**Mini toy quadcopter for indoor flying**

**Who it is for**
- Beginners and children flying in living rooms and halls.
- The buyer is a toy brand that supplies large retail chains. They review the listing every year, and returned craft count against it.

**Goals**
- Ready to fly from the box, with the 2.4 GHz transmitter that is packed with it.
- Holds its height and stays level when the sticks are released.
- The pilot can tell nose from tail in the air.
- Owners replace worn or broken outer parts at home with a small screwdriver. Repair shops change a motor without soldering.

**Targets**
- Volume: 60,000 a year.
- Size: 210 mm class, so no more than 210 mm across the longest diagonal, everything included. No more than 50 mm high.
- Flying mass: 44 g. No payload.
- Flight time: 9 minutes on a charge.
- Supply: 3.7 V nominal, rechargeable, taken out of the craft and charged from USB. Mean power in flight no more than 7.4 W.
- Thrust: at least 1.3 times the craft's own weight, still with 3.5 V at the battery.
- Radio reach: 25 m indoors.

**Knocks and safety**
- A sideways push of 0.5 N against a flat wall, from any side, must not bring the wall to the blades.
- It survives a fall from 1 m onto a hard floor.
- Fingers cannot reach any drive parts below the propellers.
- EN IEC 62115 for electric toys applies, including access to the battery.
- The power switch can be reached without opening anything.

**Open**
- Layout, materials, processes and suppliers are for the design team to propose.

---

Heights are measured from the floor. Positions are measured from the craft's middle, with the nose toward -y.

**1. What each rotor must lift**

The target of 44 g asks 11 g of each rotor. My tally is higher: airframe 22 g, motors 11 g, cell 8 g, board and lamps 3 g, and four rotors at 1.2 g, about 49 g. I size the drives for 49 g, or 12 g a rotor in hover. At 1.3 times the weight a rotor must give 16 g.

**2. Large propellers within 210 mm**

Large, slow propellers need the least power. The shafts stand 86 mm apart in a square and the blades reach 39.5 mm, which leaves 7 mm between neighbouring tip circles.

Propellers of half the diameter would need twice the ideal power. Hover takes 1.0 mN m at 7,200 rpm, or 0.75 W a shaft. Doubled, four shafts take 6 W, which is about 8.6 W from the battery at 70% motor efficiency. The limit is 7.4 W.

**3. Gears between motor and propeller**

The motor is a 7 x 16 mm coreless type with a 1.0 ohm winding, giving 0.63 mN m per ampere above 0.08 A.

- Direct drive: 1.0 / 0.63 + 0.08 = 1.7 A in hover, so 2.8 W of heat in each winding.
- Geared 48:12 at 90%: 0.52 A and 0.27 W of heat.

The gears win. At 9,000 rpm a rotor takes 1.5 mN m and 0.74 A, for an estimated 19 g of lift. The controller limits each motor to 1 A, which gives (1 - 0.08) x 0.63 x 4 x 0.9 = 2.1 mN m.

Module 0.3 acetal wheels carry this. The tooth force is 2.1 / 7.2 = 0.29 N. On teeth 1.3 mm wide, with a Lewis factor of 0.25, that is 0.29 / (1.3 x 0.3 x 0.25) = 3 MPa, and acetal stands about 20 MPa in fatigue.

**4. Motors above the gears, in slotted towers**

Hung below the gears, the cans would reach about 4.5 mm below the feet and take the landings. I stand them above, shaft down, 9.04 mm inboard of each rotor shaft. The towers end at 33.2 mm, under the blades.

Shaft tube and motor tower belong to one moulding, so one tool sets the gear centres. Two ribs toward the shaft locate the can. Two opposite ribs overlap it by 0.17 mm and press it onto them.

**5. A shaft that carries lift through press fits**

The shaft is hardened stainless steel, 1.47 mm, in two flanged brass bushes reamed to 1.5 mm. The bushes' centres are 10.6 mm apart. Lift passes from the propeller through its screw and an acetal adapter into the shaft, then through the gear's hub to the lower flange.

The adapter's bore is 1.42 mm, held to 0.035 mm either way, so on a 1.47 mm shaft it is 0.015 to 0.085 mm tight. The tight end stretches the bore by 6%, while an acetal hub with this wall yields at about 3% and may then split with age. A larger bore with a narrower band, or a metal adapter, has to be worked out before release. The bores of the pinion and main gear, up to 0.07 and 0.145 mm tight, have to be worked out too. A feeler under the adapter during pressing sets 0.3 mm of end float.

**6. One frame, closed from below**

The upper frame carries the arms, drives and board. A lower shell closes it at a level seam, 18.2 mm up, and turns the arms into closed boxes that also hold the leads.

Polypropylene takes knocks by bending. ABS is about 15% denser and would add about 3 g to the 22 g airframe, so only the canopy is ABS, with 0.9 mm walls. The polypropylene shells are mostly 0.8 mm thick.

Four pod covers close the gears, hold the motors up and end in open triangular feet.

**7. Part-circle guards**

Full rings of 43.8 mm radius would overlap at 86 mm spacing, and their rims would add 4 x 216 mm x 3.3 mm² x 0.9 mg/mm³, about 2.6 g. Each guard is instead an arc of about 72 degrees on two spokes, snapped into the pod.

Over opposite guards the craft measures 2 x (60.8 + 43.8) = 209.2 mm.

The price is uneven cover. A flat wall stands about 4 mm off the blades at the sides and 3 mm at the nose and tail. The rear arms point further sideways than the front ones, and guards in line with them would leave only 1.1 mm at the tail. The rear guards therefore sit turned 8 degrees toward the tail on their pods, at the front guards' angle. The push has to be tested.

**8. Battery, board and leads**

- Nine minutes at 7.4 W is 1.11 Wh, which is 300 mAh at 3.7 V. The cell is 20 x 32 x 7 mm, with 0.8 mm above it to swell.
- A hinged door with a captive M2 screw closes the bay, as EN IEC 62115 asks. A pressed hinge pin would keep owners from changing the door, so the pin has a cross recess and an M1.2 thread, which forms its way in one ear: 1.2 mm at a pitch of 0.25 mm, about five turns. It stays in when the cell is changed.
- The board carries the controller, radio, gyro and barometer. The slide switch is rated at 0.3 A and the motors can draw 4 A together, so it only controls a transistor.
- Motor leads are 30 AWG. They run down the tower and along the arm, through a comb that keeps them off the seam, to plugs on the board. The battery leads are 26 AWG.
- The aerial is a quarter-wave wire in the tail.
- Lime front propellers and two nose lamps show the heading.

**9. Making, at 60,000 craft a year**

- Frame, lower shell, canopy, pod covers, door, switch cap, guards, propellers, adapters and gears: injection moulded, with draft on ribs and bosses.
- Upper frame: a straight pull without slides, so every opening in the body's side walls runs out to the seam.
- Lower shell: one slide for the nose face and two for the hinge holes.
- Pod cover: one slide, for the foot's window.
- Bushes: cold-headed, knurled and reamed.
- Shafts: cut from wire, knurled, hardened, then ground above the knurl.
- Hinge pin: wire, headed with a cross recess and thread-rolled under the head.
- Foam parts: die-cut.
- Flight board: four-layer FR4, with its small parts on top.
- Bought: motors, cell, connectors, switch, lamps, electronics, screws and insert.

**10. Assembly and service**

1. Press the bushes into the frame.
2. Push the motors, with their pinions, up into the towers.
3. Insert the shafts with their gears from below, and press on the adapters against the feeler. Take that out and pull each adapter with 5 N.
4. Lay the leads, hang the plugs out through the deck's window and screw in the board.
5. Add the cell pad and switch cap, then close the lower shell with its lamps and insert.
6. Press the five plugs home from above, fit the canopy and drive seven screws from below.
7. Add pod covers, guards and propellers.
8. Plug in the cell, lay it in the bay, then fit the door, its pin and its screw.

A propeller comes off with one screw, and a guard pulls out. The battery door comes off once its screw and its hinge pin are undone. To change a motor, take out the cell, then take off the motor's propeller and pod cover, the canopy and the lower shell, and unscrew the board so that the motor's plug can pass. A 0.8 mm pin through the adapter's screw hole pushes out the shaft with its gear, which overlaps the can from below. The motor then unplugs. When the shaft goes back, the shop presses the adapter on against the feeler and pulls it with 5 N, as in step 3.

The upper frame holds the drives by press fits, which an owner can't redo. Spare frames therefore come with drives and leads fitted, which makes them dearer. The rest moves across with a screwdriver: 4 propeller, 8 pod, 7 shell and 4 board screws and the door's, 24 in all, and six plugs. Spare lower shells come with their lamps and insert fitted, for the same reason.

**11. Check against the brief**

| Target | Verdict |
|---|---|
| 60,000 a year | processes suit it, but not shown yet; cavities, cycle times and assembly time have to be worked out |
| 210 mm diagonal | met as drawn, 209.2 mm; the mouldings' tolerances must be set to fit in the 0.8 mm left |
| 50 mm high | met, about 42 mm |
| 44 g | missed, about 49 g; losing 5 g would take almost a quarter of the airframe, so I ask the buyer whether 49 g will do |
| 9 minutes | to be tested; 0.3 Ah / 1.5 A gives 12 minutes in hover |
| 3.7 V, 7.4 W mean | voltage met; the cell unplugs and comes out through the door; power to be tested, 1.5 A x 3.7 V = 5.6 W in hover |
| Thrust 1.3 times weight at 3.5 V | to be tested; an estimated 18 g a rotor gives 4 x 18 / 49 = 1.5 |
| Ready to fly, USB charging | to be tested with the transmitter and charger, which are separate items |
| 25 m reach | to be tested |
| Height hold and levelling | sensors fitted; to be tested |
| Nose told from tail | lime propellers and lamps fitted; to be tested in flight, since spinning blades blur and the lamps face forward |
| 0.5 N wall push | to be tested; at nose and tail the guards reach 85.5 mm from the middle and the blades 43 + 39.5 = 82.5 mm, which leaves 3 mm |
| 1 m fall | to be tested |
| Fingers off the drive | met; gears enclosed, tower slots at most 1.3 mm wide |
| Battery access to EN IEC 62115 | screwed door fitted; whole toy to be tested |
| Switch within reach | met, on the right side |
| Home and shop repair | met for propellers, guards, covers, canopy, battery door and motors, and for the upper frame and lower shell by spares with drives, or lamps and insert, fitted; the hold of the door's pin is to be tested |

Three weak spots remain. The guards are light fenders: I estimate that about 0.7 N bends one to the blades. Full speed needs 3.61 V at the cell, so climb fades as it empties. And nothing but the press fits holds a propeller's lift on its shaft. One that flies off could hit a child, so each adapter is pulled with 5 N after every pressing, 26 times the 0.19 N of full lift. Aged samples have yet to be pulled too.

If the buyer holds to 44 g, a lighter airframe has to be worked out and dropped again; the model below doesn't have it. I won't release the model until the weight and the bores of the adapter, pinion and main gear are settled and the guards, the door's pin and the aged adapters have passed their tests.

design.py (build123d, millimetres) builds the pieces and their assembly, and ends with product, the parts list, where each made piece names the folder of its shop programs. Its other words: bodies: what moves as one, the first standing still; joins: how the copies of a body hold; joints: a tree, each at 0 in the pose drawn; after: joints that move first; holds_by: the pair that keeps a setting, or hand, or load; lifted: off the floor for this move; stops: copies that meet at the end of a range; couples: gears, screws, belts and cables; cables: drawn only; order: each copy with the way it comes from, and how far; show: about six seconds of the product at work; comes_out: pulls right out; yearly: how many are made in a year; spec: the ratings, loads, sizes and flows of such a product; drives: what moves each axis; balances: it walks, flies, swims or balances; tolerances: datums, sizes and fits that matter, by piece. Part 1 of 2:

FILE: design.py
"""X4 210 toy quadcopter: four geared coreless drives on a moulded shell. The nose points to -y, the left side to +x."""
import functools
import math

from build123d import *


# ---- layout
ROTOR_AT = 43                   # each shaft from the middle, across and along
FRONT_ARM, REAR_ARM = 40, 32    # degrees from the cross axis
POSE = [64, 112, 62, 115]
SEAM = 18.2                     # where upper and lower mouldings meet
WALL, CANOPY_WALL = 0.8, 0.9    # impact PP and ABS
DRAFT = 0.75                    # degrees, on ribs and bosses
GAP = 0.1                       # between neighbouring mouldings
LEAD = 0.3                      # lead-in chamfers

# ---- thread-forming screws, 1.4 mm, and their bosses
SCREW_D, SHORT, LONG = 1.4, 4, 6
HEAD_D, HEAD_H = 2.7, 1.16
PILOT, CLEAR, POST_D, WELL_D = 1.1, 1.6, 3, 3.1

# ---- hull: half outlines as (x, y, corner radius), levels as (z, inset)
NOSE_Y, STEP_Y = -36, -5
FRONT_HULL = [(10.2, NOSE_Y, 1.6), (13.7, -24, 20), (13.7, STEP_Y, 1.5)]
REAR_HULL = [(12.2, -12, 4), (12.2, 9, 6), (14.9, 16.5, 4), (11.9, 37.3, 4), (0, 39, 40)]
LEDGE, DECK, CREST, BELLY = 24.8, 26.1, 27.3, 11.3
FRONT_TOP = [(SEAM, 0), (LEDGE, 0.2)]
REAR_TOP = [(SEAM, 0), (25.7, 0.25), (CREST, 2.8)]
BOTTOM = [(SEAM, 0), (12, 0.2), (BELLY, 0.8)]
DISH = [(12.6, -7, 0.5), (9.0, 12.6, 3), (9.4, 18, 3), (7.2, 32.4, 2), (0, 33.4, 30)]   # the hollow that the canopy's tongue lies in
DISH_SLOPE = 1
JAW = [(10.2, NOSE_Y, 16.6), (4.8, NOSE_Y, 12.4), (14, -25, BELLY)]     # facet under each lamp
CHIN = [(3.9, -35.5, 2.4), (5.8, -29, 2.4)]                             # dummy camera
CHIN_LEVELS = [(12.6, 0), (7.8, 0.15), (6, 1.3)]
WINDOW = [(6.2, -32.5, 1.5), (6.2, -16.3, 1), (11.2, -16.3, 1), (11.2, -7.5, 1), (6, 19.8, 1.5)]    # in the deck, under the canopy
VENT_Y, VENT_W, VENT_TOP = (31.4, 33.4), 1, 23.6

# ---- nose face
FACE_W, FACE_TOP = (9.0, 8.4), 23.8     # half width at the seam and at the top
FACE_T = 1
LAMP_X, LAMP_Z, BEZEL_D, BEZEL_H = 6.2, 18.7, 5.4, 1
LAMP_HOLE, LAMP_SEAT_Y = 2.96, -33.2    # for a 3 mm LED, and where its flange stops
LENS_Z, LENS_D = 14.3, 3.4

CROWN = [(-35.9, 9.2, 25.6), (-34.5, 10.3, 26.5), (-32.5, 11.0, 27.3), (-29.5, 11.8, 28.3), (-25, 12.9, 29.4), (-19, 13.5, 30.3),
         (-12, 13.6, 30.8), (-4, 13.6, 31.0), (4, 13.6, 30.9), (12, 13.6, 30.5), (20, 13.6, 29.9), (30, 13.6, 29.1)]
CROWN_FULLNESS = 3.2
TONGUE = [(17, STEP_Y, 0), (12, STEP_Y, 0), (6.7, 27.8, 1.8), (0, 28.4, 20)]
BODY_SCREWS, BODY_JOINT = [(9, -25), (-9, -25), (0, 24)], 22.6      # canopy bosses meet the lower shell's wells

# ---- arm, along -x from its rotor shaft: (x, half width, top, bottom)
ARM_TIP, ARM_ROOT = (-9.3, 4.1, 22.9, 15), (-46, 5.7, 24.5, 14)
ARM_BEVEL, ARM_KEEL = (2.2, 2.9), 0.8
KEEL_EXTRA = 0.15                                           # on the channel's floor
FLUTE, FLUTE_DEPTH = [(-14.8, 1.1), (-30, 2.2)], 0.55       # the tapering hollow on top: (x, half width)
ARM_SCREW_X, ARM_JOINT = -22, 17
COMB_X, COMB_Z, COMB_T, COMB_SLOT = -31, 20.6, 0.6, 1       # a slotted rib that keeps the leads off the seam
PIP_D, PIP_H, PIP_PITCH = 1.1, 0.3, 2                       # one pip under a clockwise rotor's arm and blades, two under the others'
ARM_PIP_X, BLADE_PIP_R = -26.5, 7

# ---- gear pod, about its rotor shaft
POD_R, POD_TAIL_R, POD_TAIL_X = 9.1, 7, -8.5
POD_ROOF, POD_FLOOR = 22.2, 9.9
POD_TOP = [(SEAM, 0), (20.5, 0.06), (POD_ROOF, 1.7)]
POD_BOTTOM = [(SEAM, 0), (12.6, 0.1), (POD_FLOOR, 1.6)]
POD_STEP_Z, POD_STEP = 13.2, 0.25       # the bowl is set back under the cover's band
POD_SCREWS, POD_SEAT, POD_JOINT = [(-8, 4.85), (-8, -4.85)], 11.1, 13.4     # their bosses stand 0.5 off the main gear's teeth
POD_PAD_D = 4.3                         # round each screw, standing out of the chamfer
TOWER_R, TOWER_TOP, TOWER_BLEND = 4.95, 33.2, 6
SLOT_W, SLOT_FOOT, SLOT_REACH = 1.1, 27.6, 2.7
SLEEVE_FOOT, GRIP_W = 16.5, 0.5
SEAT_CRUSH, PRESS_CRUSH = 0.01, 0.17    # into the can: two ribs set the mesh, and two on the slit side press the motor on them
GRIPS = [(35, SEAT_CRUSH), (150, PRESS_CRUSH), (210, PRESS_CRUSH), (325, SEAT_CRUSH)]       # (angle, crush)
BOSS_D, BOSS_TOP, WEB_W = 5.8, 28.4, 1.4
TUBE_D, TUBE_FOOT = 4.9, 16.2
FOOT = [(6.3, POD_FLOOR + 0.3), (3.6, 0), (0.2, 0), (-9.2, POD_FLOOR + 0.3)]
FOOT_W, FOOT_BAR = (6, 4.1), 1.4        # width at the pod and on the floor; thickness of the loop
CLIP_W, CLIP_PROUD, CLIP_FOOT = 5.6, 0.6, 13
TAB_W, TAB_FOOT = 3.5, 15.4             # the frame's tab behind that pad

# ---- drive
MODULE, PINION_TEETH, GEAR_TEETH = 0.3, 12, 48
SHIFT, BACKLASH, PRESSURE_ANGLE = 0.2, 0.08, 20
DEDENDUM, MESH_ROOM = 1.35, 0.04                        # in modules; added to the centres, so that 0.1 either way still runs
MOTOR_X = -MODULE * (PINION_TEETH + GEAR_TEETH) / 2 - MESH_ROOM
MOTOR_D, MOTOR_L, MOTOR_Z, SPINDLE_D = 7, 16, 15, 1     # 716 coreless motor
PINION_Z, PINION_W, PINION_BORE = 11.7, 2.9, 0.96
GEAR_Z, GEAR_W, GEAR_HUB_D, GEAR_RIM_D = 12.6, 1.3, 3.6, 12
GEAR_HOLES, GEAR_HOLE_D, GEAR_HOLE_R = 5, 2.4, 3.9
SHAFT_D, SHAFT_Z, SHAFT_L, SHAFT_EDGE = 1.47, 11.6, 22, 0.15
KNURL_D, KNURL_L, GEAR_BORE = 1.55, 3.6, 1.48           # the lower end, in the main gear
FLAT_DEPTH, FLAT_L, ADAPTER_BORE = 0.2, 2.5, 1.42       # the upper end, in the adapter
SHAFT_TOP = SHAFT_Z + SHAFT_L
BUSH_BORE, BUSH_SEAT, BUSH_L = 1.5, 3, 2
BUSH_TIGHT, FLANGE_D, FLANGE_T = 0.08, 4, 0.4
END_FLOAT = 0.3                                         # set by a feeler under the adapter as that is pressed on
ADAPTER_D, ADAPTER_FLATS, ADAPTER_SHOULDER, ADAPTER_TOP = 3.6, 2.8, 34, 38.3
ADAPTER_ROOM = 0.8                                      # over the shaft's end and the step of its flat, so that only the feeler stops the adapter

# ---- propeller: blade rows as (radius, height, pitch angle, thickness), all on the blade's axis
PROP_R, HUB_D, HUB_TOP, HUB_SEAT = 39.5, 5.6, 41.8, 39.2
HUB_FOOT = BOSS_TOP + FLANGE_T + END_FLOAT / 2
BLADE = [(0, 41, 0, 0.9), (7, 40.3, 20, 0.9), (14, 40.1, 22, 0.85), (21, 40.1, 20.5, 0.85), (28, 40.2, 18, 0.8), (35, 40.4, 14, 0.75), (42, 40.6, 9, 0.7)]
BLADE_PLAN = [(0, -2.7, 0), (4.4, -2.7, 3), (13.1, -9.1, 1.2), (PROP_R, -3.9, 2.4), (PROP_R, 2.9, 2.6), (3, 3.4, 0), (0, 2.7, 0)]
CAMBER_R = 30
SECTION = [(10, 0.4), (5, 0.65), (0, 1), (-5, 0.95), (-10, 0.75)]       # (y, share of the thickness)

# ---- guard
GUARD_R, RIM_W, RIM_Z = 43.8, 1.3, (35.3, 38)
SPOKE_ANGLE, SPOKE_W, SPOKE_H = 34.5, 2.1, (1.9, 1.7)       # height at the collar and at the rim
SPOKE = [(6.2, 23.2), (14, 23.45), (21, 24.4), (27, 26.2), (33, 28.9), (39, 32.7), (43.1, 36.4)]     # (radius, z)
COLLAR_R, COLLAR_H, COLLAR_ANGLE = (4.7, 7.5), 2, 68
PEG_HOLE, PEG_L, PEG_R, PEG_ANGLE = 2, 3.2, 6.2, 54
PEG_PLAY, PEG_SLOT, PEG_NOSE = 0.06, 2.7, 1.8               # pegs and collar spring inward along the slots as the barbs pass
PEG_BARB, BARB_D = 0.3, 1.6

# ---- cell, bay and door
CELL, CELL_Y = (20, 32, 7), 1.7                         # 702030 pouch with its protection circuit
BAY_X, BAY_Y, BAY_ROOF = 10.3, (-22.3, 17.9), 19.1      # the cell has 0.8 to swell, and drops out when the door is open
ROOFS = [(-15.6, -7.9), (12, 18.7)]                     # keep the cell off the board
BRACE_Y, BRACE_T = (-8.7, 12.8), 1.2
CELL_STOP_X = 8.4                                       # between the two stops a fingertip reaches the cell's end
CELL_PAD = (12, 16, 3.5)                                # soft foam under the board, which keeps the cell on the door
DOOR_X, DOOR_Y, DOOR_T = 10.8, (-23, 17.7), 1.2
EAR_X, EAR_T, EAR_Y, EAR_TOP = 14.8, 1.2, 14.8, 13
HINGE_Y, HINGE_Z, KNUCKLE_R, KNUCKLE_X = 19.5, 10.6, 1.4, (10, 13)
PIN_HOLE, PIN_D, PIN_THREAD_D = 1, 0.95, 1.2            # the M1.2 thread forms its way in one ear of the door
DOOR_OPEN = 180.6                                       # until it lies against the tail
LOCK_Y, LOCK_LUG, LOCK_BOSS_D = -25.3, 3, 5.4           # the door's screw, which EN IEC 62115 asks for over a cell this small
LOCK_D, LOCK_PITCH, LOCK_L, LOCK_THREAD = 2, 0.4, 8, 3  # captive screw M2x8
LOCK_NECK, LOCK_HEAD, LOCK_TURNS = 1.4, (4, 1.6), 9
LOCK_HOLE, LOCK_CLEAR = 1.7, 2.4                        # in the door, under the thread's size, and in the shell
INSERT_D, INSERT_L, INSERT_TOP = 3, 3, 18               # M2x3 brass insert

# ---- flight board and what stands on it
BOARD_X, BOARD_Y, BOARD_Z, BOARD_T = 10.2, (-23.8, 22.6), 20.8, 0.8
BOARD_PLAN = [(6, BOARD_Y[0], 1.5), (BOARD_X, -20.6, 1.5), (BOARD_X, BOARD_Y[1], 1.5), (5, BOARD_Y[1], 1), (3, 21.1, 1)]     # clear of the body screws
BOARD_SCREWS = [(x, y) for y in (-19, 20.5) for x in (8.2, -8.2)]           # ahead of the cell and behind it
BOARD_TOP = BOARD_Z + BOARD_T
MOTOR_SOCKET, LAMP_SOCKET, PORT_PITCH = (4.2, 4.5, 1.4), (6.6, 4.5, 1.4), 1.2       # Pico-EZmate, 2 and 4 pins: wide, deep, high
TRAY_WALL, TRAY_FLOOR, MATED_H = 0.5, 0.3, 1.55
CELL_SOCKET, CELL_PITCH, CELL_GRIP = (5.2, 7, 3.2), 2, 5                    # BT2.0, and its plug's grip
PLUG_IN, PLUG_TIGHT = 3, 0.04
MOTOR_PORTS = [(6.1, -13.2, 90), (-6.1, -13.2, -90), (-2.9, 18.8, 180), (2.9, 18.8, 180)]       # each mouth: x, y, turn from -y
LAMP_PORT, CELL_PORT = (2.1, -22.4, 0), (1, -19, 90)
PIGTAIL_X, PIGTAIL_Y = (-5.2, -2.7), -16.8                                  # the battery leads' solder holes, plus and minus
LACE_D, LACE_Y = 1.2, -22.2                                                 # the holes that they are laced through, to take the pull
SWITCH_X, SWITCH_Y, SWITCH_BODY, THROW = -9.6, 2.5, (2.6, 6.7, 1.4), 1.5    # PCM12 slide switch
KNOB_W, KNOB_TOP, KNOB_X = 3, 20.6, -13.2
CAP_L, CAP_T, CAP_TOP, OVERTRAVEL = 9, 0.8, BOARD_TOP + 1.8, 0.3
GUIDE_SPAN, GUIDE_T = 5.8, 0.8                                              # ribs over and under the cap's plate
BAROMETER, BAROMETER_AT, FOAM = (2.5, 2, 0.95), (-3.4, 4.9), (4.4, 4.4, 2)
FOAM_COLLAR_T, FOAM_HOLE = 1, (2.8, 2.3)
AERIAL_AT, AERIAL_COMB = (8.4, 9.2), (5, 33.8, 24.6)

# Each pod's frame: the origin on its rotor shaft, +x outward along the arm.
STATIONS = [Location((ROTOR_AT, -ROTOR_AT, 0), (0, 0, -FRONT_ARM)), Location((-ROTOR_AT, -ROTOR_AT, 0), (0, 0, 180 + FRONT_ARM)),
            Location((-ROTOR_AT, ROTOR_AT, 0), (0, 0, 180 - REAR_ARM)), Location((ROTOR_AT, ROTOR_AT, 0), (0, 0, REAR_ARM))]
HANDS = [-1, 1, -1, 1]      # of the rotors; anticlockwise from above is positive
GUARD_TURNS = [0, 0, REAR_ARM - FRONT_ARM, FRONT_ARM - REAR_ARM]    # on their pods: the rear guards cover the tail as the front ones cover the nose
UP = (Align.CENTER, Align.CENTER, Align.MIN)


# ------------------------------------------------------------------ sketches and plain features

def lean(height, angle=DRAFT):
    return abs(height) * math.tan(math.radians(angle))


def polar(radius, angle):
    return radius * math.cos(math.radians(angle)), radius * math.sin(math.radians(angle))


def moved_left(points, by):
    """The corners of a closed polygon after each side has moved to its left."""
    corners = [Vector(*p[:2]) for p in points]
    normals = [Vector(0, 0, 1).cross(b - a).normalized() for a, b in zip(corners, corners[1:] + corners[:1])]
    return [tuple(c + (m + n) * (by / (1 + m.dot(n))))[:2] for c, m, n in zip(corners, normals[-1:] + normals[:-1], normals)]


def rounded(corners, inset=0):
    """A face of lines and arcs through corners (x, y, radius), its outline moved to the left by inset."""
    points, ends = [Vector(p) for p in moved_left(corners, inset)], []
    for a, b, c, (_, _, r) in zip(points[-1:] + points[:-1], points, points[1:] + points[:1], corners):
        come, go = (b - a).normalized(), (c - b).normalized()
        turn = math.atan2(come.cross(go).Z, come.dot(go))
        r = r and r - math.copysign(1, turn) * inset
        reach = r * math.tan(abs(turn) / 2)
        ends.append((b - come * reach, b + (go - come).normalized() * (r / math.cos(turn / 2) - r), b + go * reach))
    with BuildLine() as line:
        for (start, middle, end), (following, _, _) in zip(ends, ends[1:] + ends[:1]):
            if start != end:
                ThreePointArc(start, middle, end)
            Line(end, following)
    return Face(line.wire())


def plan(half):
    """The outline of a half list and its mirror image, as a function of inset and height."""
    corners = [*half, *((-x, y, r) for x, y, r in reversed(half) if x)]
    return lambda inset, z: Pos(0, 0, z) * rounded(corners, inset)


def egg(inset, z):
    """The outline of a gear pod."""
    big, small = POD_R - inset, POD_TAIL_R - inset
    turn = 90 + math.degrees(math.asin((POD_R - POD_TAIL_R) / -POD_TAIL_X))
    (bx, by), (sx, sy) = polar(big, turn), polar(small, turn)
    with BuildSketch(Plane.XY.offset(z)) as sketch:
        with BuildLine():
            ThreePointArc((bx, -by), (big, 0), (bx, by))
            Line((bx, by), (POD_TAIL_X + sx, sy))
            ThreePointArc((POD_TAIL_X + sx, sy), (POD_TAIL_X - small, 0), (POD_TAIL_X + sx, -sy))
            Line((POD_TAIL_X + sx, -sy), (bx, -by))
        make_face()
    return sketch.sketch.face()


def cup(outline, levels, wall=0, blend=0):
    """A body from its rim to its closed end through (z, inset) levels; with a wall, the room inside it."""
    if wall:
        way = math.copysign(1, levels[-1][0] - levels[0][0])
        (z0, i0), (z1, i1) = levels[:2]
        side = [(i0 - (i1 - i0) / abs(z1 - z0), z0 - way), *((i, z) for z, i in levels[1:])]
        inner = moved_left([*side, (50, side[-1][1]), (50, z0 - way)], -way * wall)
        levels = [(z0 - way, side[0][0] + wall), *((z, i) for i, z in inner[1:len(levels)])]
    with BuildPart() as body:
        for (z0, i0), (z1, i1) in zip(levels, levels[1:]):
            loft([outline(i0, z0), outline(i1, z1)], ruled=True)
        if blend:
            fillet([e for z, _ in levels[1:] for e in body.edges() if all(abs(v.Z - z) < 0.01 for v in e.vertices())], blend)
    return body.part


def turned(profile, x=0, y=0):
    """A solid of revolution about an upright axis, from (radius, z) corners."""
    with BuildPart() as body:
        with BuildSketch(Plane.XZ):
            Polygon(*profile, align=None)
        revolve(axis=Axis.Z)
    return Pos(x, y, 0) * body.part


def post(x, y, d, tip, root, angle=DRAFT):
    """A drafted round boss or core pin, d across at its tip."""
    return turned([(0, tip), (d / 2, tip), (d / 2 + lean(root - tip, angle), root), (0, root)], x, y)


def bore(x, y, d, mouth, floor, lead=LEAD):
    """A plain hole with a lead-in at its mouth."""
    way = math.copysign(1, floor - mouth)
    return turned([(0, mouth), (d / 2 + lead, mouth), (d / 2, mouth + way * lead), (d / 2, floor), (0, floor)], x, y)


def pilot(x, y, mouth, floor):
    """The drafted hole in which a screw forms its thread."""
    way, taper = math.copysign(1, floor - mouth), lean(floor - mouth, 0.6) / 2
    return turned([(0, mouth), (PILOT / 2 + 0.2, mouth), (PILOT / 2 + taper, mouth + way * 0.2), (PILOT / 2 - taper, floor), (0, floor)], x, y)


def well(x, y, mouth, seat, top):
    """A counterbore from below with the screw's clearance hole above it."""
    return turned([(0, mouth), (WELL_D / 2 + lean(seat - mouth), mouth), (WELL_D / 2, seat), (CLEAR / 2, seat), (CLEAR / 2, top), (0, top)], x, y)


def rib(x0, x1, y0, y1, tip, root, angle=DRAFT):
    """A drafted block, x0 to x1 by y0 to y1 at its tip."""
    (x0, x1), (y0, y1) = sorted((x0, x1)), sorted((y0, y1))
    corners = [(x0, y0, 0), (x1, y0, 0), (x1, y1, 0), (x0, y1, 0)]
    return cup(lambda inset, z: Pos(0, 0, z) * rounded(corners, inset), [(tip, 0), (root, -lean(root - tip, angle))])


def comb(x, y, z):
    """A rib that hangs across the x axis, with a slot from below in which leads lie at height z."""
    foot = z - 1.6
    with BuildPart() as body:
        add(rib(x - COMB_T / 2, x + COMB_T / 2, y - 1.6, y + 1.6, foot, CREST))
        add(rib(x - 1, x + 1, y - COMB_SLOT / 2, y + COMB_SLOT / 2, z + COMB_SLOT / 2, foot - 1, 2), mode=Mode.SUBTRACT)
    return body.part


def pips(hand, x, height):
    """The pips that pair a propeller with its arm, from x outward under a face at height(x)."""
    places = [x + math.copysign(k * PIP_PITCH, x) for k in range(1 if hand < 0 else 2)]
    return [post(at, 0, PIP_D, height(at) - PIP_H, height(at) + PIP_H, 10) for at in places]


def facet(a, b, c, inside, wall):
    """The plane through three points, facing the inside point and moved toward it by wall."""
    a, b, c = Vector(a), Vector(b), Vector(c)
    normal = (b - a).cross(c - a)
    return Plane(a, z_dir=normal * normal.dot(Vector(inside) - a)).offset(wall)


# ------------------------------------------------------------------ the skin; with a wall, the room inside it

@functools.cache
def arm_body(side, wall=0):
    """The upper (1) or lower (-1) half of an arm."""
    run, rise = ARM_BEVEL if side > 0 else (ARM_KEEL, ARM_KEEL)
    inside, sections = (-25, 0, SEAM), []
    for x, half, top, bottom in (ARM_TIP, ARM_ROOT):
        end = top if side > 0 else bottom
        knee = half - lean(end - side * rise - SEAM, 1.5)
        sections.append([(x, half, SEAM), (x, knee, end - side * rise), (x, knee - run, end), (x, 0, end)])
    with BuildPart() as body:
        add(rib(ARM_ROOT[0] - wall, ARM_TIP[0], -8, 8, SEAM - side * bool(wall), SEAM + side * 8, 0))
        for k, s in ((0, 1), (0, -1), (1, 1), (1, -1), (2, 1)):
            corners = [(x, s * y, z) for x, y, z in (sections[0][k], sections[0][k + 1], sections[1][k])]
            split(bisect_by=facet(*corners, inside, wall + KEEL_EXTRA * (wall > 0 > side and k > 0)), keep=Keep.TOP)
        if not wall:
            fillet([e for e in body.edges() if e.length > 20 and abs(e.center().Z - SEAM) > 0.5], 0.7)
        if side > 0:
            add(flute(wall), mode=Mode.SUBTRACT)
    return body.part


def flute(grow):
    """The hollow in an arm's top; grown, the wall under it."""
    run, rise = ARM_TIP[0] - ARM_ROOT[0], ARM_ROOT[2] - ARM_TIP[2]
    top = Plane((ARM_TIP[0], 0, ARM_TIP[2]), x_dir=(run, 0, -rise), z_dir=(rise, 0, run))
    outline = plan([(w, x - ARM_TIP[0], 0) for x, w in reversed(FLUTE)])
    return top.location * Rot(0, 0, -90) * cup(outline, [(0.05 - grow / 2, -grow * 0.75), (-FLUTE_DEPTH - grow, 0.4 - grow / 2)])


@functools.cache
def tower_body(wall=0):
    """A motor tower."""
    with BuildPart() as body:
        add(post(MOTOR_X, 0, 2 * (TOWER_R - wall), TOWER_TOP - wall, SLEEVE_FOOT - 1 if wall else SEAM + 1, 0.6))
        fillet(body.edges().filter_by(GeomType.CIRCLE).sort_by(Axis.Z)[-1], 1.1 - wall)
    return body.part


def tower_blend():
    """The hollow curve in which a tower rises from its pod."""
    top, foot = (TOWER_R, POD_ROOF + 2), (TOWER_R + 1.3, POD_TOP[1][0])
    with BuildPart() as body:
        with BuildSketch(Plane.XZ):
            with BuildLine():
                RadiusArc(top, foot, -TOWER_BLEND)
                Polyline(foot, (0, foot[1]), (0, top[1]), top)
            make_face()
        revolve(axis=Axis.Z)
    return Pos(MOTOR_X, 0, 0) * body.part


@functools.cache
def tower_slots():
    """Three slots that let the tower spring."""
    top, flare = TOWER_TOP + 1, lean(TOWER_TOP + 1 - SLOT_FOOT)
    with BuildPart() as body:
        with BuildSketch(Plane.YZ.offset(SLOT_REACH)):
            add(rounded([(-SLOT_W / 2, SLOT_FOOT, 0.45), (SLOT_W / 2, SLOT_FOOT, 0.45), (SLOT_W / 2 + flare, top, 0), (-SLOT_W / 2 - flare, top, 0)]))
        extrude(amount=TOWER_R - SLOT_REACH + 0.3)
    return [Pos(MOTOR_X, 0, 0) * Rot(0, 0, a) * body.part for a in (0, 120, 240)]


@functools.cache
def upper_hull(wall=0):
    """The body above the seam."""
    with BuildPart() as body:
        add(cup(plan(REAR_HULL), REAR_TOP, wall, 0 if wall else 0.9))
        add(cup(plan(DISH), [(DECK - wall, -wall / 2), (CREST + 0.2, -DISH_SLOPE - wall * 1.3)]), mode=Mode.SUBTRACT)
        add(rib(-20, 20, -20, STEP_Y + GAP + wall, LEDGE - wall, 40, 3), mode=Mode.SUBTRACT)
        add(cup(plan(FRONT_HULL), FRONT_TOP, wall))
    return body.part


@functools.cache
def lower_hull(wall=0):
    """The body below the seam."""
    with BuildPart() as body:
        add(cup(plan(FRONT_HULL), BOTTOM, wall))
        for s in (1, -1):
            split(bisect_by=facet(*[(s * x, y, z) for x, y, z in JAW], (0, 0, SEAM), wall), keep=Keep.TOP)
        add(cup(plan(REAR_HULL), BOTTOM, wall))
        add(cup(plan(CHIN), CHIN_LEVELS, wall, 0 if wall else 1))
    return body.part


@functools.cache
def canopy_body(wall=0):
    """The canopy's crown within its outline."""
    base = LEDGE - 1
    with BuildPart() as body:
        for k, (y, half, top) in enumerate(CROWN):
            half, high = half - wall * (1.08 if k < 5 else 1), top - base - wall * (1.12 if k < 4 else 1)
            shares = [(math.cos(t) ** (2 / CROWN_FULLNESS), math.sin(t) ** (2 / CROWN_FULLNESS)) for t in map(math.radians, (0, 3, 12, 28, 48, 68, 82))]
            right = [((half - lean(high * rise, 2)) * run, base + high * rise) for run, rise in shares]
            points = [*right, (0, base + high), *((-x, z) for x, z in reversed(right))]
            with BuildSketch(Plane.XZ.offset(-y)):
                with BuildLine():
                    add(Edge.make_spline(points, parameters=[0, 1, 2, 3.2, 4.6, 6.2, 8, 11, 14, 15.8, 17.4, 18.8, 20, 21, 22]))
                    Line(points[-1], points[0])
                make_face()
        loft()
        outline = plan([(TONGUE[0][0], CROWN[0][0] + GAP, 0), *TONGUE])
        add(cup(outline, [(LEDGE - wall / 2, wall), (40, wall + lean(40 - LEDGE, 1.5))]), mode=Mode.INTERSECT)
    return body.part


def nose_face(grow=0):
    """The panel that carries the lamps, from the seam up; grown, the frame's notch for it."""
    with BuildPart() as body:
        with BuildSketch(Plane.XZ.offset(-NOSE_Y + 5 * grow)):
            add(plan([(FACE_W[0], SEAM - 5 * grow, 0), (FACE_W[1], FACE_TOP, 1.2)])(-grow, 0))
        extrude(amount=-2)
        if not grow:
            back = NOSE_Y + FACE_T
            split(bisect_by=facet((0, back, SEAM), (1, back, SEAM), (0, back - lean(10), SEAM + 10), (0, NOSE_Y, SEAM), 0), keep=Keep.TOP)
    return body.part


def lamp_holder(x):
    """A pedestal behind the nose face, round over the lamp."""
    with BuildPart() as body:
        with BuildSketch(Plane.XZ.offset(-NOSE_Y - WALL / 2)):
            add(rounded([(x - 2.45, BELLY, 0), (x + 2.45, BELLY, 0), (x + 2.3, LAMP_Z + 2.4, 1.8), (x - 2.3, LAMP_Z + 2.4, 1.8)]))
        extrude(amount=-5)
        split(bisect_by=facet((0, LAMP_SEAT_Y, LAMP_Z), (1, LAMP_SEAT_Y, LAMP_Z), (0, LAMP_SEAT_Y - lean(10), LAMP_Z + 10), (0, NOSE_Y, SEAM), 0), keep=Keep.TOP)
        add(lower_hull(WALL / 2) + rib(-20, 20, NOSE_Y, 0, SEAM, FACE_TOP, 0), mode=Mode.INTERSECT)
    return body.part


def frame_notches():
    """Openings in the frame's side walls, all open to the seam: nose face, switch and tail vents."""
    reach = (KNOB_W + THROW) / 2 + OVERTRAVEL
    return [nose_face(GAP), rib(-14, -10.5, SWITCH_Y - reach, SWITCH_Y + reach, KNOB_TOP + 2 * GAP, SEAM - 1, 0),
            *(rib(s * 10, s * 14, y - VENT_W / 2, y + VENT_W / 2, VENT_TOP, SEAM - 1) for y in VENT_Y for s in (1, -1))]


# ------------------------------------------------------------------ shells

def motor_grip(crush):
    """A crush rib in the tower: lead-in, the land that grips the can, and the stop above it."""
    grip, root, stop, top = MOTOR_D / 2 - crush, TOWER_R - WALL / 2, MOTOR_Z + MOTOR_L, TOWER_TOP - WALL + 0.1
    with BuildPart() as body:
        add(cup(lambda inset, z: Pos(0, 0, z) * rounded([(grip, inset - GRIP_W / 2, 0), (root, inset - GRIP_W / 2 - 0.45, 0),
                                                         (root, GRIP_W / 2 + 0.45 - inset, 0), (grip, GRIP_W / 2 - inset, 0)]),
                [(SLEEVE_FOOT, lean(top - SLEEVE_FOOT, 0.6)), (top, 0)]))
        split(bisect_by=facet((grip, 0, SLEEVE_FOOT + 1), (grip + 0.5, 1, SLEEVE_FOOT), (grip + 0.5, -1, SLEEVE_FOOT), (root, 0, top), 0), keep=Keep.TOP)
        add(rib(2.1, grip + 0.6, -0.4, 0.4, stop, top))
    return body.part


@functools.cache
def upper_limb(turn):
    """Arm top, pod top, motor tower and shaft boss, with holes for a guard at this turn."""
    ceiling = POD_ROOF - WALL / 2
    with BuildPart() as inside:
        add(post(MOTOR_X, 0, 2 * TOWER_R + 0.2, SLEEVE_FOOT, ceiling))
        add(post(0, 0, TUBE_D, TUBE_FOOT, ceiling))
        add(rib(MOTOR_X, 0, -WALL / 2, WALL / 2, SLEEVE_FOOT + 0.5, ceiling))
        for x, y in POD_SCREWS:
            add(post(x, y, 2 * SCREW_D, POD_JOINT, ceiling, 0.55))
            add(rib(x - 1.1, x + 1.1, y, y * 2, SEAM, ceiling))
        add(at_pegs(post(0, (PEG_HOLE - PEG_SLOT) / 2, PEG_SLOT + 1.4, POD_ROOF - PEG_L, ceiling), turn))
        add(rib(POD_R - 1.1, POD_R - 0.35, -TAB_W / 2, TAB_W / 2, TAB_FOOT, ceiling))
        add(cup(egg, [(POD_JOINT - 1, 0.2), (20.3, 0.3), (ceiling - 0.1, 1.8)]), mode=Mode.INTERSECT)
    with BuildPart() as motor_room:
        add(tower_body(WALL))
        add([post(x, y, 2 * SCREW_D, POD_JOINT, TOWER_TOP, 0.55) for x, y in POD_SCREWS], mode=Mode.SUBTRACT)
        add(post(MOTOR_X, 0, MOTOR_D + GAP, TOWER_TOP - WALL, POD_JOINT - 1, 0.55))
        add(rib(MOTOR_X - TOWER_R - 0.6, MOTOR_X, -1, 1, ARM_TIP[2] - 1.1, SLEEVE_FOOT - 1))
    with BuildPart() as lead_guide:
        add(comb(COMB_X, 0, COMB_Z))
        add(arm_body(1, WALL / 2), mode=Mode.INTERSECT)
    with BuildPart() as limb:
        add([cup(egg, POD_TOP, 0, 0.8), arm_body(1), tower_body(), tower_blend()])
        add([post(0, 0, BOSS_D, BOSS_TOP, ceiling), rib(MOTOR_X, 0, -WEB_W / 2, WEB_W / 2, SLOT_FOOT - 0.2, ceiling)])
        add([cup(egg, POD_TOP, WALL), arm_body(1, WALL)], mode=Mode.SUBTRACT)
        add([inside.part, lead_guide.part, post(ARM_SCREW_X, 0, POST_D, ARM_JOINT, ARM_TIP[2] - WALL / 2)])
        # the motor's room, the way for its leads, and the ribs that grip it
        add(motor_room.part, mode=Mode.SUBTRACT)
        add([Pos(MOTOR_X, 0, 0) * Rot(0, 0, a) * motor_grip(crush) for a, crush in GRIPS])
        add(tower_slots(), mode=Mode.SUBTRACT)
        # bush seats, guard holes, pilot holes
        add([bore(0, 0, BUSH_SEAT, BOSS_TOP, BOSS_TOP - BUSH_L - 0.2), bore(0, 0, BUSH_SEAT, TUBE_FOOT, TUBE_FOOT + BUSH_L + 0.2),
             post(0, 0, 2.4, BOSS_TOP - 1, TUBE_FOOT + 1)], mode=Mode.SUBTRACT)
        add(at_pegs(peg_slot(), turn), mode=Mode.SUBTRACT)
        add([pilot(x, y, POD_JOINT, POD_SEAT + LONG + 1) for x, y in POD_SCREWS], mode=Mode.SUBTRACT)
        add(pilot(ARM_SCREW_X, 0, ARM_JOINT, ARM_TIP[2] - WALL), mode=Mode.SUBTRACT)
    return limb.part


def arm_mouths(side):
    """Where the arms' channels pass through the hull's wall."""
    with BuildPart() as mouth:
        add(arm_body(side, WALL))
        split(bisect_by=Plane.YZ.offset(FLUTE[1][0] + 3), keep=Keep.BOTTOM)
    return [s * mouth.part for s in STATIONS]


def cap_guides(tip, root):
    """Two ribs on the right wall, along whose tips the switch cap's plate slides."""
    return [rib(-REAR_HULL[0][0] + WALL / 2, -BOARD_X - GAP, y - GUIDE_T / 2, y + GUIDE_T / 2, tip, root) for y in (SWITCH_Y - GUIDE_SPAN / 2, SWITCH_Y + GUIDE_SPAN / 2)]


def make_upper_frame():
    with BuildPart() as guides:
        add([*cap_guides(CAP_TOP + GAP, CREST), comb(*AERIAL_COMB)])
        add(upper_hull(WALL * 0.75), mode=Mode.INTERSECT)
    with BuildPart() as frame:
        add(upper_hull())
        add(arm_mouths(1), mode=Mode.SUBTRACT)
        add([s * upper_limb(turn) for s, turn in zip(STATIONS, GUARD_TURNS)])
        add(upper_hull(WALL), mode=Mode.SUBTRACT)
        add(frame_notches(), mode=Mode.SUBTRACT)
        add(guides.part)
        # deck window, and holes that locate the canopy's bosses
        add(cup(plan(WINDOW), [(BOARD_TOP, 0.1), (CREST + 1, -0.1)]), mode=Mode.SUBTRACT)
        add([post(x, y, POST_D + 0.3, BODY_JOINT, CREST) for x, y in BODY_SCREWS], mode=Mode.SUBTRACT)
        # fingers behind the lamps' flanges
        add([rib(s * (LAMP_X + 0.6), s * (LAMP_X + 1.4), LAMP_SEAT_Y + 1.15, LAMP_SEAT_Y + 2.6, SEAM, LEDGE - WALL / 2) for s in (1, -1)])
        # board posts
        add([post(x, y, POST_D, BOARD_TOP, DECK - 0.2) for x, y in BOARD_SCREWS])
        add([pilot(x, y, BOARD_TOP, BOARD_Z + SHORT + 0.55) for x, y in BOARD_SCREWS], mode=Mode.SUBTRACT)
    return frame.part


def make_canopy():
    with BuildPart() as bosses:
        add([post(x, y, POST_D, BODY_JOINT, 32) for x, y in BODY_SCREWS])
        add(canopy_body(CANOPY_WALL / 2), mode=Mode.INTERSECT)
        add([post(x, y, POST_D, BODY_JOINT, LEDGE) for x, y in BODY_SCREWS])
    with BuildPart() as canopy:
        add(canopy_body())
        add(canopy_body(CANOPY_WALL), mode=Mode.SUBTRACT)
        add(rib(-20, 20, STEP_Y, 40, DECK, LEDGE - 1, 0), mode=Mode.SUBTRACT)
        add(bosses.part)
        add([pilot(x, y, BODY_JOINT, BODY_JOINT + SHORT) for x, y in BODY_SCREWS], mode=Mode.SUBTRACT)
    return canopy.part


@functools.cache
def lower_limb():
    """The channel under an arm, with the socket for the frame's boss."""
    with BuildPart() as limb:
        add(arm_body(-1))
        add(arm_body(-1, WALL), mode=Mode.SUBTRACT)
        add(cup(egg, [(SEAM + 1, -GAP), (POD_FLOOR, -GAP - lean(SEAM + 1 - POD_FLOOR))]), mode=Mode.SUBTRACT)
        add(post(ARM_SCREW_X, 0, WELL_D + 1.7, ARM_JOINT + 0.6, ARM_TIP[3] + 0.1))
        add([well(ARM_SCREW_X, 0, ARM_ROOT[3], ARM_JOINT - WALL, SEAM), bore(ARM_SCREW_X, 0, POST_D + 0.2, ARM_JOINT + 0.6, ARM_JOINT, 0.2)], mode=Mode.SUBTRACT)
    return limb.part


def keel_height(x):
    """The underside of an arm."""
    return ARM_TIP[3] + (ARM_ROOT[3] - ARM_TIP[3]) * (x - ARM_TIP[0]) / (ARM_ROOT[0] - ARM_TIP[0])


def bay():
    """The room of the cell and its plug, formed from below."""
    return rib(-BAY_X, BAY_X, *BAY_Y, BAY_ROOF, BELLY - 1, 0.6)


def along_x(y, z, d, x0, x1):
    """A round pin or hole across the craft."""
    return Pos(0, y, z) * Rot(0, 90, 0) * post(0, 0, d, x0, x1, 0)


def on_nose(x, z, profile):
    """A solid of revolution about an axis through the nose face; its profile's z points forward from that face."""
    return Pos(x, NOSE_Y, z) * Rot(90, 0, 0) * turned(profile)


def lamp_holes():
    back = NOSE_Y - LAMP_SEAT_Y - GAP
    return [on_nose(x, LAMP_Z, [(0, back), (LAMP_HOLE / 2, back), (LAMP_HOLE / 2, BEZEL_H - 0.6), (1.9, BEZEL_H), (0, BEZEL_H)]) for x in (LAMP_X, -LAMP_X)]


def hinge_holes():
    return [along_x(HINGE_Y, HINGE_Z, PIN_HOLE + 0.2, s * KNUCKLE_X[0], s * (KNUCKLE_X[1] + 1)) for s in (1, -1)]


def make_lower_shell():
    floor, cell_front = BELLY + WALL / 2, CELL_Y - CELL[1] / 2 - 0.4
    with BuildPart() as ribs:
        add([rib(-20, 20, y - BRACE_T / 2, y + BRACE_T / 2, SEAM - 0.3, BELLY) for y in BRACE_Y])
        add(cap_guides(SEAM, BELLY))
        add(lower_hull(WALL / 2), mode=Mode.INTERSECT)
    with BuildPart() as knuckle:
        with BuildSketch(Plane.YZ.offset(KNUCKLE_X[0])):
            add(rounded([(HINGE_Y - KNUCKLE_R - 0.05, floor, 0), (HINGE_Y - KNUCKLE_R, HINGE_Z - KNUCKLE_R, 1.1),
                         (HINGE_Y + KNUCKLE_R, HINGE_Z - KNUCKLE_R, 1.1), (HINGE_Y + KNUCKLE_R + 0.1, floor, 0)]))
        extrude(amount=KNUCKLE_X[1] - KNUCKLE_X[0])
    with BuildPart() as shell:
        add(lower_hull())
        add(arm_mouths(-1), mode=Mode.SUBTRACT)
        add([s * lower_limb() for s in STATIONS])
        add(lower_hull(WALL), mode=Mode.SUBTRACT)
        add(ribs.part)
        add([s * pip for s, hand in zip(STATIONS, HANDS) for pip in pips(hand, ARM_PIP_X, keel_height)])
        # nose face: lamp holders, bezels and the dummy lens
        add(nose_face())
        for x in (LAMP_X, -LAMP_X):
            add(lamp_holder(x))
            add(on_nose(x, LAMP_Z, [(0, -0.4), (BEZEL_D / 2 + 0.05, -0.4), (BEZEL_D / 2, BEZEL_H - 0.3), (BEZEL_D / 2 - 0.3, BEZEL_H), (0, BEZEL_H)]))
        add(lamp_holes(), mode=Mode.SUBTRACT)
        add(on_nose(0, LENS_Z, [(0, -0.4), (LENS_D / 2, -0.4), (LENS_D / 2 - 0.1, 0.5), (1, 0.5), (0.8, 0.1), (0, 0.2)]))
        # the boss of the door's screw: its insert goes in from above and is drawn against a shoulder
        add(post(0, LOCK_Y, LOCK_BOSS_D, INSERT_TOP, floor))
        add([bore(0, LOCK_Y, INSERT_D, INSERT_TOP, INSERT_TOP - INSERT_L, 0.2), post(0, LOCK_Y, LOCK_CLEAR, INSERT_TOP - INSERT_L, BELLY - 1)], mode=Mode.SUBTRACT)
        # battery bay: roofs over the cell's ends, and a stop at each of its front corners
        add([rib(-BAY_X - 1, BAY_X + 1, *ends, BAY_ROOF + WALL, floor) for ends in ROOFS])
        add(bay(), mode=Mode.SUBTRACT)
        add([rib(s * CELL_STOP_X, s * (BAY_X + WALL / 2), cell_front - WALL, cell_front, BELLY + 1.5, BAY_ROOF + WALL / 2) for s in (1, -1)])
        # door hinge
        add([knuckle.part, Pos(-sum(KNUCKLE_X), 0, 0) * knuckle.part])
        add(hinge_holes(), mode=Mode.SUBTRACT)
        # wells of the three body screws
        add([post(x, y, WELL_D + 1.6, BODY_JOINT, floor + 0.2) for x, y in BODY_SCREWS])
        add([well(x, y, BELLY - 1, BODY_JOINT - WALL, BODY_JOINT) for x, y in BODY_SCREWS], mode=Mode.SUBTRACT)
    return shell.part


def foot_window(reach=FOOT_W[0] / 2):
    """The opening of the foot's loop, drafted toward +y."""
    top = POD_FLOOR + FOOT_BAR - 0.4
    ends = [(x0 + (x1 - x0) * top / z1, top, FOOT_BAR + 0.4) for (x0, _), (x1, z1) in ((FOOT[1], FOOT[0]), (FOOT[2], FOOT[3]))]
    corners = [(*FOOT[2], FOOT_BAR + 0.4), (*FOOT[1], FOOT_BAR + 0.4), *ends]
    start = -FOOT_W[0] / 2
    return Rot(90, 0, 0) * cup(lambda inset, z: Pos(0, 0, z) * rounded(corners, inset),
                               [(-start, FOOT_BAR + 0.05), (-reach, FOOT_BAR + 0.05 - lean(reach - start, 1))])


def pod_bowl():
    """The levels of a pod cover below its band."""
    rim, (knee, inset), floor = POD_BOTTOM
    return [rim, (knee - POD_STEP, inset + POD_STEP), floor]


def make_pod_cover():
    with BuildPart() as foot:
        with BuildSketch(Plane.XZ):
            add(rounded([(x, z, 0 if z else 0.8) for x, z in reversed(FOOT)]))
        extrude(amount=FOOT_W[0], both=True)
        add(rib(-20, 20, -FOOT_W[1] / 2, FOOT_W[1] / 2, 0, POD_ROOF, math.degrees(math.atan2(FOOT_W[0] - FOOT_W[1], 2 * FOOT[0][1]))), mode=Mode.INTERSECT)
        add(foot_window(), mode=Mode.SUBTRACT)
    with BuildPart() as cover:
        # the band under the seam, and the bowl that is set back from it
        add(cup(egg, [POD_BOTTOM[0], (POD_STEP_Z, POD_BOTTOM[1][1])]))
        add(cup(egg, [(POD_STEP_Z + 1, POD_BOTTOM[1][1] + POD_STEP - 0.03), *pod_bowl()[1:]], 0, 0.8))
        add([foot.part, rib(POD_R - 1.5, POD_R + CLIP_PROUD, -CLIP_W / 2, CLIP_W / 2, CLIP_FOOT, SEAM)])
        add([post(x, y, POD_PAD_D, POD_FLOOR + 0.2, POD_BOTTOM[1][0] + 0.2) for x, y in POD_SCREWS])
        add(cup(egg, POD_BOTTOM, WALL), mode=Mode.SUBTRACT)
        add(rib(POD_R - 3, POD_R + CLIP_PROUD - WALL, -TAB_W / 2 - GAP, TAB_W / 2 + GAP, CLIP_FOOT + WALL, SEAM + 1), mode=Mode.SUBTRACT)
        # the post that keeps the motor up in its tower
        add(rib(MOTOR_X - 4, MOTOR_X - 2.6, -0.5, 0.5, MOTOR_Z - GAP, POD_FLOOR + WALL * 0.7))
        # screw seats and bosses
        for x, y in POD_SCREWS:
            add([post(x, y, POD_PAD_D - GAP, POD_SEAT + WALL, POD_FLOOR + WALL / 2), post(x, y, 2 * SCREW_D, POD_JOINT, POD_SEAT)])
            add(well(x, y, POD_FLOOR - 0.1, POD_SEAT, POD_JOINT), mode=Mode.SUBTRACT)
    return cover.part


def spoke_line(lift):
    """Points (radius, z) along a spoke's top (1), middle (0) or underside (-1)."""
    return [(r, z + lift * (SPOKE_H[0] + (SPOKE_H[1] - SPOKE_H[0]) * k / (len(SPOKE) - 1)) / 2) for k, (r, z) in enumerate(SPOKE)]


def at_pegs(body, turn=0):
    """A body at both of a guard's pegs, its +y looking away from the guard's middle plane."""
    x, y = polar(PEG_R, PEG_ANGLE)
    return [Rot(0, 0, turn) * place * body for place in (Pos(x, y, 0), Pos(x, -y, 0) * Rot(0, 0, 180))]


def peg_slot():
    """The peg's hole, lengthened inward for the barb to pass."""
    with BuildPart() as slot:
        with BuildSketch(Plane.XY.offset(POD_ROOF)), Locations((0, (PEG_HOLE - PEG_SLOT) / 2)):
            SlotOverall(PEG_SLOT, PEG_HOLE, rotation=90)
        extrude(amount=-PEG_L)
        add(bore(0, 0, PEG_HOLE, POD_ROOF, POD_ROOF - 1))
    return slot.part


def guard_peg():
    """A peg with a round barb toward +y: a long ramp to go in, and a back of 45 degrees to be pulled out."""
    r, barb, catch = (PEG_HOLE - PEG_PLAY) / 2, BARB_D / 2, POD_ROOF - PEG_L
    tip, back = catch - PEG_NOSE, PEG_BARB + GAP
    with BuildPart() as peg:
        add(turned([(0, tip), (r - LEAD, tip), (r, tip + LEAD), (r, POD_ROOF + 0.5), (0, POD_ROOF + 0.5)]))
        add(turned([(0, tip + LEAD), (barb - back, tip + LEAD), (barb, catch - back - GAP), (barb, catch - PEG_BARB), (barb - back, catch + GAP), (0, catch + GAP)],
                   0, r + PEG_BARB - barb))
    return peg.part


def make_guard():
    with BuildPart() as spoke:
        with BuildSketch(Plane.XZ):
            with BuildLine():
                top, under = Spline(*spoke_line(1)), Spline(*spoke_line(-1))
                Line(top @ 0, under @ 0)
                Line(top @ 1, under @ 1)
            make_face()
        extrude(amount=SPOKE_W / 2, both=True)
        fillet([e for e in spoke.edges() if e.length > 20], 0.5)
    with BuildPart() as collar:
        with BuildSketch(Plane.XY.offset(POD_ROOF)) as ring:
            Circle(COLLAR_R[1])
            Circle(COLLAR_R[0], mode=Mode.SUBTRACT)
            Polygon((0, 0), polar(20, -COLLAR_ANGLE), (20, 0), polar(20, COLLAR_ANGLE), align=None, mode=Mode.INTERSECT)
            fillet(ring.vertices(), 0.7)
        extrude(amount=COLLAR_H)
        fillet(collar.edges().group_by(Axis.Z)[-1], 0.4)
    with BuildPart() as guard:
        with BuildSketch(Plane.XY.offset(RIM_Z[0])):
            SlotArc(Edge.make_three_point_arc(*[polar(GUARD_R - RIM_W / 2, a) for a in (-SPOKE_ANGLE - 1.3, 0, SPOKE_ANGLE + 1.3)]), RIM_W)
        extrude(amount=RIM_Z[1] - RIM_Z[0])
        fillet(guard.edges().filter_by(Axis.Z, reverse=True), 0.45)
        add([collar.part, *(Rot(0, 0, a) * spoke.part for a in (SPOKE_ANGLE, -SPOKE_ANGLE))])
        add(at_pegs(guard_peg()))
    return guard.part


def ear_holes():
    return [along_x(HINGE_Y, HINGE_Z, PIN_HOLE, s * EAR_X, s * (EAR_X + EAR_T)) for s in (1, -1)]


def make_battery_door():
    with BuildPart() as door:
        with BuildSketch(Plane.XY.offset(BELLY)):
            add(plan([(LOCK_LUG, LOCK_Y - LOCK_LUG, 2), (2 * LOCK_LUG, DOOR_Y[0], 1), (DOOR_X, DOOR_Y[0], 1.5), (DOOR_X, EAR_Y, 1),
                      (EAR_X + EAR_T, EAR_Y, 0), (EAR_X + EAR_T, DOOR_Y[1], 0)])(0, 0))
        extrude(amount=-DOOR_T)
        for x in (EAR_X, -EAR_X - EAR_T):
            with BuildSketch(Plane.YZ.offset(x)):
                low = HINGE_Z - KNUCKLE_R
                add(rounded([(EAR_Y, BELLY - DOOR_T, 0), (EAR_Y + 0.4, low, 0.4), (HINGE_Y + KNUCKLE_R, low, 0.6),
                             (HINGE_Y + KNUCKLE_R, EAR_TOP, 0.6), (EAR_Y + 2.5, EAR_TOP - 0.6, 1), (EAR_Y, BELLY, 0)]))
            extrude(amount=EAR_T)
        add(ear_holes(), mode=Mode.SUBTRACT)
        add(post(0, LOCK_Y, LOCK_HOLE, BELLY - DOOR_T, BELLY, 0), mode=Mode.SUBTRACT)
    return door.part


def pin_profile():
    r, grip, head, long = PIN_D / 2, PIN_THREAD_D / 2, HEAD_D / 2, 2 * (EAR_X + EAR_T)
    return [(0, -HEAD_H), (0.95, -HEAD_H), (head, -0.67), (head, 0), (grip, 0), (grip, EAR_T), (r, EAR_T + LEAD), (r, long - 0.2), (r - 0.2, long), (0, long)]


def make_hinge_pin():
    """Threaded under its head, where it screws into one ear of the door; it takes the screws' driver."""
    with BuildPart() as pin:
        add(turned(pin_profile()))
        with BuildSketch(Plane.XY.offset(-HEAD_H)):
            Rectangle(1.5, 0.35)
            Rectangle(0.35, 1.5)
        extrude(amount=0.7, mode=Mode.SUBTRACT)
    return pin.part


def make_switch_cap():
    """A slide plate with a fork for the switch, and the knob that stands through the seam."""
    back, foot = -BOARD_X - GAP, SEAM + GAP
    with BuildPart() as cap:
        with BuildSketch(Plane.YZ.offset(back)):
            add(plan([(CAP_L / 2, foot, 0.4), (CAP_L / 2, CAP_TOP, 0.4), (1, CAP_TOP, 0), (0.7, BOARD_TOP + 1.3, 0), (0.7, BOARD_TOP + GAP, 0)])(0, 0))
        extrude(amount=-CAP_T)
        with BuildSketch(Plane.YZ.offset(back)):
            add(plan([(KNOB_W / 2, foot, 0.4), (KNOB_W / 2, KNOB_TOP, 0.4)])(0, 0))
        extrude(amount=KNOB_X - back)
        chamfer(cap.edges().group_by(Axis.X)[0], LEAD)
    return cap.part

# ------------------------------------------------------------------ drive

def toothed(teeth, shift):
    """The outline of an involute spur gear, a tooth on +x."""
    alpha, pitch = math.radians(PRESSURE_ANGLE), MODULE * teeth / 2
    base, tip, root = pitch * math.cos(alpha), pitch + MODULE * (1 + shift), pitch - MODULE * (DEDENDUM - shift)
    thick = MODULE * (math.pi / 2 + 2 * shift * math.tan(alpha)) - BACKLASH / 2

    def half_angle(r):
        roll = math.acos(min(base / r, 1))
        return math.degrees(thick / (2 * pitch) + math.tan(alpha) - alpha - math.tan(roll) + roll)

    start, step = max(base, root), 360 / teeth
    with BuildSketch() as sketch:
        with BuildLine():
            for k in range(teeth):
                rising, falling = [[polar(r, k * step + s * half_angle(r)) for r in (start, (start + tip) / 2, tip)] for s in (-1, 1)]
                ThreePointArc(*rising)
                Line(rising[-1], falling[-1])
                ThreePointArc(*reversed(falling))
                gap = [falling[0], polar(root, k * step + half_angle(root)), polar(root, (k + 1) * step - half_angle(root)), polar(start, (k + 1) * step - half_angle(start))]
                Polyline(*(gap if start > root else gap[1:3]))
        make_face()
    return sketch.sketch


def make_main_gear():
    hub_top = TUBE_FOOT - FLANGE_T - END_FLOAT / 2
    with BuildPart() as gear:
        with BuildSketch(Plane.XY.offset(GEAR_Z)):
            add(toothed(GEAR_TEETH, -SHIFT))
        extrude(amount=GEAR_W)
        add(post(0, 0, GEAR_RIM_D, GEAR_Z + WALL, GEAR_Z + GEAR_W, 10), mode=Mode.SUBTRACT)
        add(turned([(0, SHAFT_Z), (GEAR_HUB_D / 2 - 0.05, SHAFT_Z), (GEAR_HUB_D / 2, GEAR_Z), (GEAR_HUB_D / 2, GEAR_Z + WALL), (GEAR_HUB_D / 2 - 0.05, hub_top), (0, hub_top)]))
        with Locations((0, 0, GEAR_Z)), PolarLocations(GEAR_HOLE_R, GEAR_HOLES):
            Cylinder(GEAR_HOLE_D / 2, GEAR_W, align=UP, mode=Mode.SUBTRACT)
        add(bore(0, 0, GEAR_BORE, hub_top, SHAFT_Z, 0.2), mode=Mode.SUBTRACT)
    return gear.part


def make_pinion():
    with BuildPart() as pinion:
        with BuildSketch():
            add(toothed(PINION_TEETH, SHIFT))
        extrude(amount=PINION_W)
        add(bore(0, 0, PINION_BORE, PINION_W, 0, 0.2), mode=Mode.SUBTRACT)
    return pinion.part


def shaft_profile(d=SHAFT_D):
    """The knurled seat of the gear, and above it one diameter, d, through both bushes and into the adapter."""
    r, knurl, end = d / 2, KNURL_D / 2, SHAFT_D / 2 - SHAFT_EDGE
    corners = [(0, 0), (knurl - SHAFT_EDGE, 0), (knurl, SHAFT_EDGE), (knurl, KNURL_L), (r, KNURL_L), (r, SHAFT_L - r + end), (end, SHAFT_L), (0, SHAFT_L)]
    return list(dict.fromkeys(corners))


def make_rotor_shaft():
    """Hardened and ground, with a knurl for the gear and a flat for the adapter."""
    with BuildPart() as shaft:
        add(turned(shaft_profile()))
        add(rib(SHAFT_D / 2 - FLAT_DEPTH, SHAFT_D, -SHAFT_D, SHAFT_D, SHAFT_L - FLAT_L, SHAFT_L + 1, 0), mode=Mode.SUBTRACT)
    return shaft.part


def make_bush():
    """Knurled where it sits in the frame, reamed to H7 last, and greased as the shaft goes in; the flange's seat is at z = 0."""
    r = (BUSH_SEAT + BUSH_TIGHT) / 2
    with BuildPart() as bush:
        add(turned([(0, FLANGE_T), (FLANGE_D / 2, FLANGE_T), (FLANGE_D / 2, 0), (r, 0), (r, LEAD - BUSH_L), (r - LEAD / 2, -BUSH_L), (0, -BUSH_L)]))
        add(bore(0, 0, BUSH_BORE, FLANGE_T, -BUSH_L, 0.1), mode=Mode.SUBTRACT)
    return bush.part


def adapter_body(play=0):
    """The adapter's outside, with two driving flats above its shoulder; with play, its socket in the hub."""
    with BuildPart() as body:
        add(post(0, 0, ADAPTER_D + play - 2 * lean(ADAPTER_TOP - HUB_FOOT, 0.6), ADAPTER_TOP, HUB_FOOT, 0.6))
        add([rib(-3, 3, s * (ADAPTER_FLATS + play) / 2, s * 3, ADAPTER_SHOULDER + 2 * play, ADAPTER_TOP + 1, 0.6) for s in (1, -1)], mode=Mode.SUBTRACT)
    return body.part


def make_propeller_adapter():
    """Pressed on against a feeler on the upper bush, which sets the end float. To change a gear or motor, a pin through the screw's hole pushes the shaft out again."""
    r, floor = ADAPTER_BORE / 2, SHAFT_TOP + ADAPTER_ROOM
    with BuildPart() as shaft_room:
        add(turned([(0, HUB_FOOT), (r + 0.2, HUB_FOOT), (r, HUB_FOOT + 0.2), (r, floor), (0, floor)]))
        add(rib(SHAFT_D / 2 - FLAT_DEPTH, SHAFT_D, -SHAFT_D, SHAFT_D, floor - FLAT_L, floor + 1, 0), mode=Mode.SUBTRACT)
    with BuildPart() as adapter:
        add(adapter_body())
        chamfer(adapter.edges().group_by(Axis.Z)[-1], 0.2)
        add([shaft_room.part, bore(0, 0, PILOT, ADAPTER_TOP, floor, 0.15)], mode=Mode.SUBTRACT)
    return adapter.part


def camber_line(row, lift=0):
    """Points (y, z) across a blade, the leading side first; lift 1 is its back, -1 its face."""
    _, z, pitch, thick = row
    slope = math.tan(math.radians(pitch))
    return [(y, z + y * slope - y * y / (2 * CAMBER_R) + lift * share * thick / 2 * math.hypot(1, slope - y / CAMBER_R)) for y, share in SECTION]


@functools.cache
def blade_body():
    """A twisted, cambered blade along +x, trimmed to its plan."""
    with BuildPart() as blade:
        for row in BLADE:
            with BuildSketch(Plane.YZ.offset(row[0])):
                with BuildLine():
                    back, face = [Spline(*camber_line(row, lift)) for lift in (1, -1)]
                    Line(back @ 0, face @ 0)
                    Line(back @ 1, face @ 1)
                make_face()
        loft()
        with BuildSketch(Plane.XY.offset(HUB_FOOT)):
            add(rounded(BLADE_PLAN))
        extrude(amount=20, mode=Mode.INTERSECT)
    return blade.part


def blade_height(x):
    """The face of a blade on its axis."""
    return blade_body().find_intersection_points(Axis((x, 0, 0), (0, 0, 1)))[0][0].Z


def propeller_body(hand):
    """Hub and blades as they turn anticlockwise, with the pips of that hand."""
    r = HUB_D / 2
    with BuildPart() as prop:
        add(turned([(0, HUB_FOOT), (r - 0.05, HUB_FOOT), (r + 0.1, HUB_SEAT + 0.4), (r + 0.1, HUB_TOP - 0.5), (r - 0.3, HUB_TOP), (0, HUB_TOP)]))
        add([Rot(0, 0, turn) * body for turn in (0, 180) for body in (blade_body(), *pips(hand, BLADE_PIP_R, blade_height))])
        add(turned([(0, ADAPTER_TOP), (CLEAR / 2, ADAPTER_TOP), (CLEAR / 2, HUB_SEAT), (WELL_D / 2, HUB_SEAT), (WELL_D / 2 + 0.1, HUB_TOP - 0.6),
                    (WELL_D / 2 + 0.5, HUB_TOP + 0.1), (0, HUB_TOP + 0.1)]), mode=Mode.SUBTRACT)
        add([adapter_body(GAP), bore(0, 0, ADAPTER_D, HUB_FOOT, HUB_FOOT + 0.5)], mode=Mode.SUBTRACT)
    return prop.part


def make_propeller_b():
    """Turns anticlockwise, seen from above."""
    with BuildPart() as prop:
        add(propeller_body(1))
    return prop.part


def make_propeller_a():
    """Turns clockwise."""
    with BuildPart() as prop:
        add(propeller_body(-1))
        mirror(about=Plane.XZ, mode=Mode.REPLACE)
    return prop.part


# ------------------------------------------------------------------ board

def make_flight_board():
    with BuildPart() as board:
        with BuildSketch():
            add(plan(BOARD_PLAN)(0, 0))
            with Locations(*BOARD_SCREWS):
                Circle(CLEAR / 2, mode=Mode.SUBTRACT)
            with Locations(*[(x, LACE_Y) for x in PIGTAIL_X]):
                Circle(LACE_D / 2, mode=Mode.SUBTRACT)
        extrude(amount=BOARD_T)
    return board.part


def make_foam_collar():
    """Carries the adhesive for the lid, clear of the sensor."""
    with BuildPart() as collar:
        with BuildSketch():
            RectangleRounded(FOAM[0], FOAM[1], 0.5)
            Rectangle(*FOAM_HOLE, mode=Mode.SUBTRACT)
        extrude(amount=FOAM_COLLAR_T)
    return collar.part


def make_barometer_foam():
    """An open-cell lid that keeps light and draught off the sensor's port."""
    with BuildPart() as foam:
        with BuildSketch():
            RectangleRounded(FOAM[0], FOAM[1], 0.5)
        extrude(amount=FOAM[2])
    return foam.part


def make_cell_pad():
    """Self-adhesive; the closed door squeezes it by 1 mm, with about 1 N."""
    with BuildPart() as pad:
        with BuildSketch():
            RectangleRounded(CELL_PAD[0], CELL_PAD[1], 1)
        extrude(amount=CELL_PAD[2])
    return pad.part
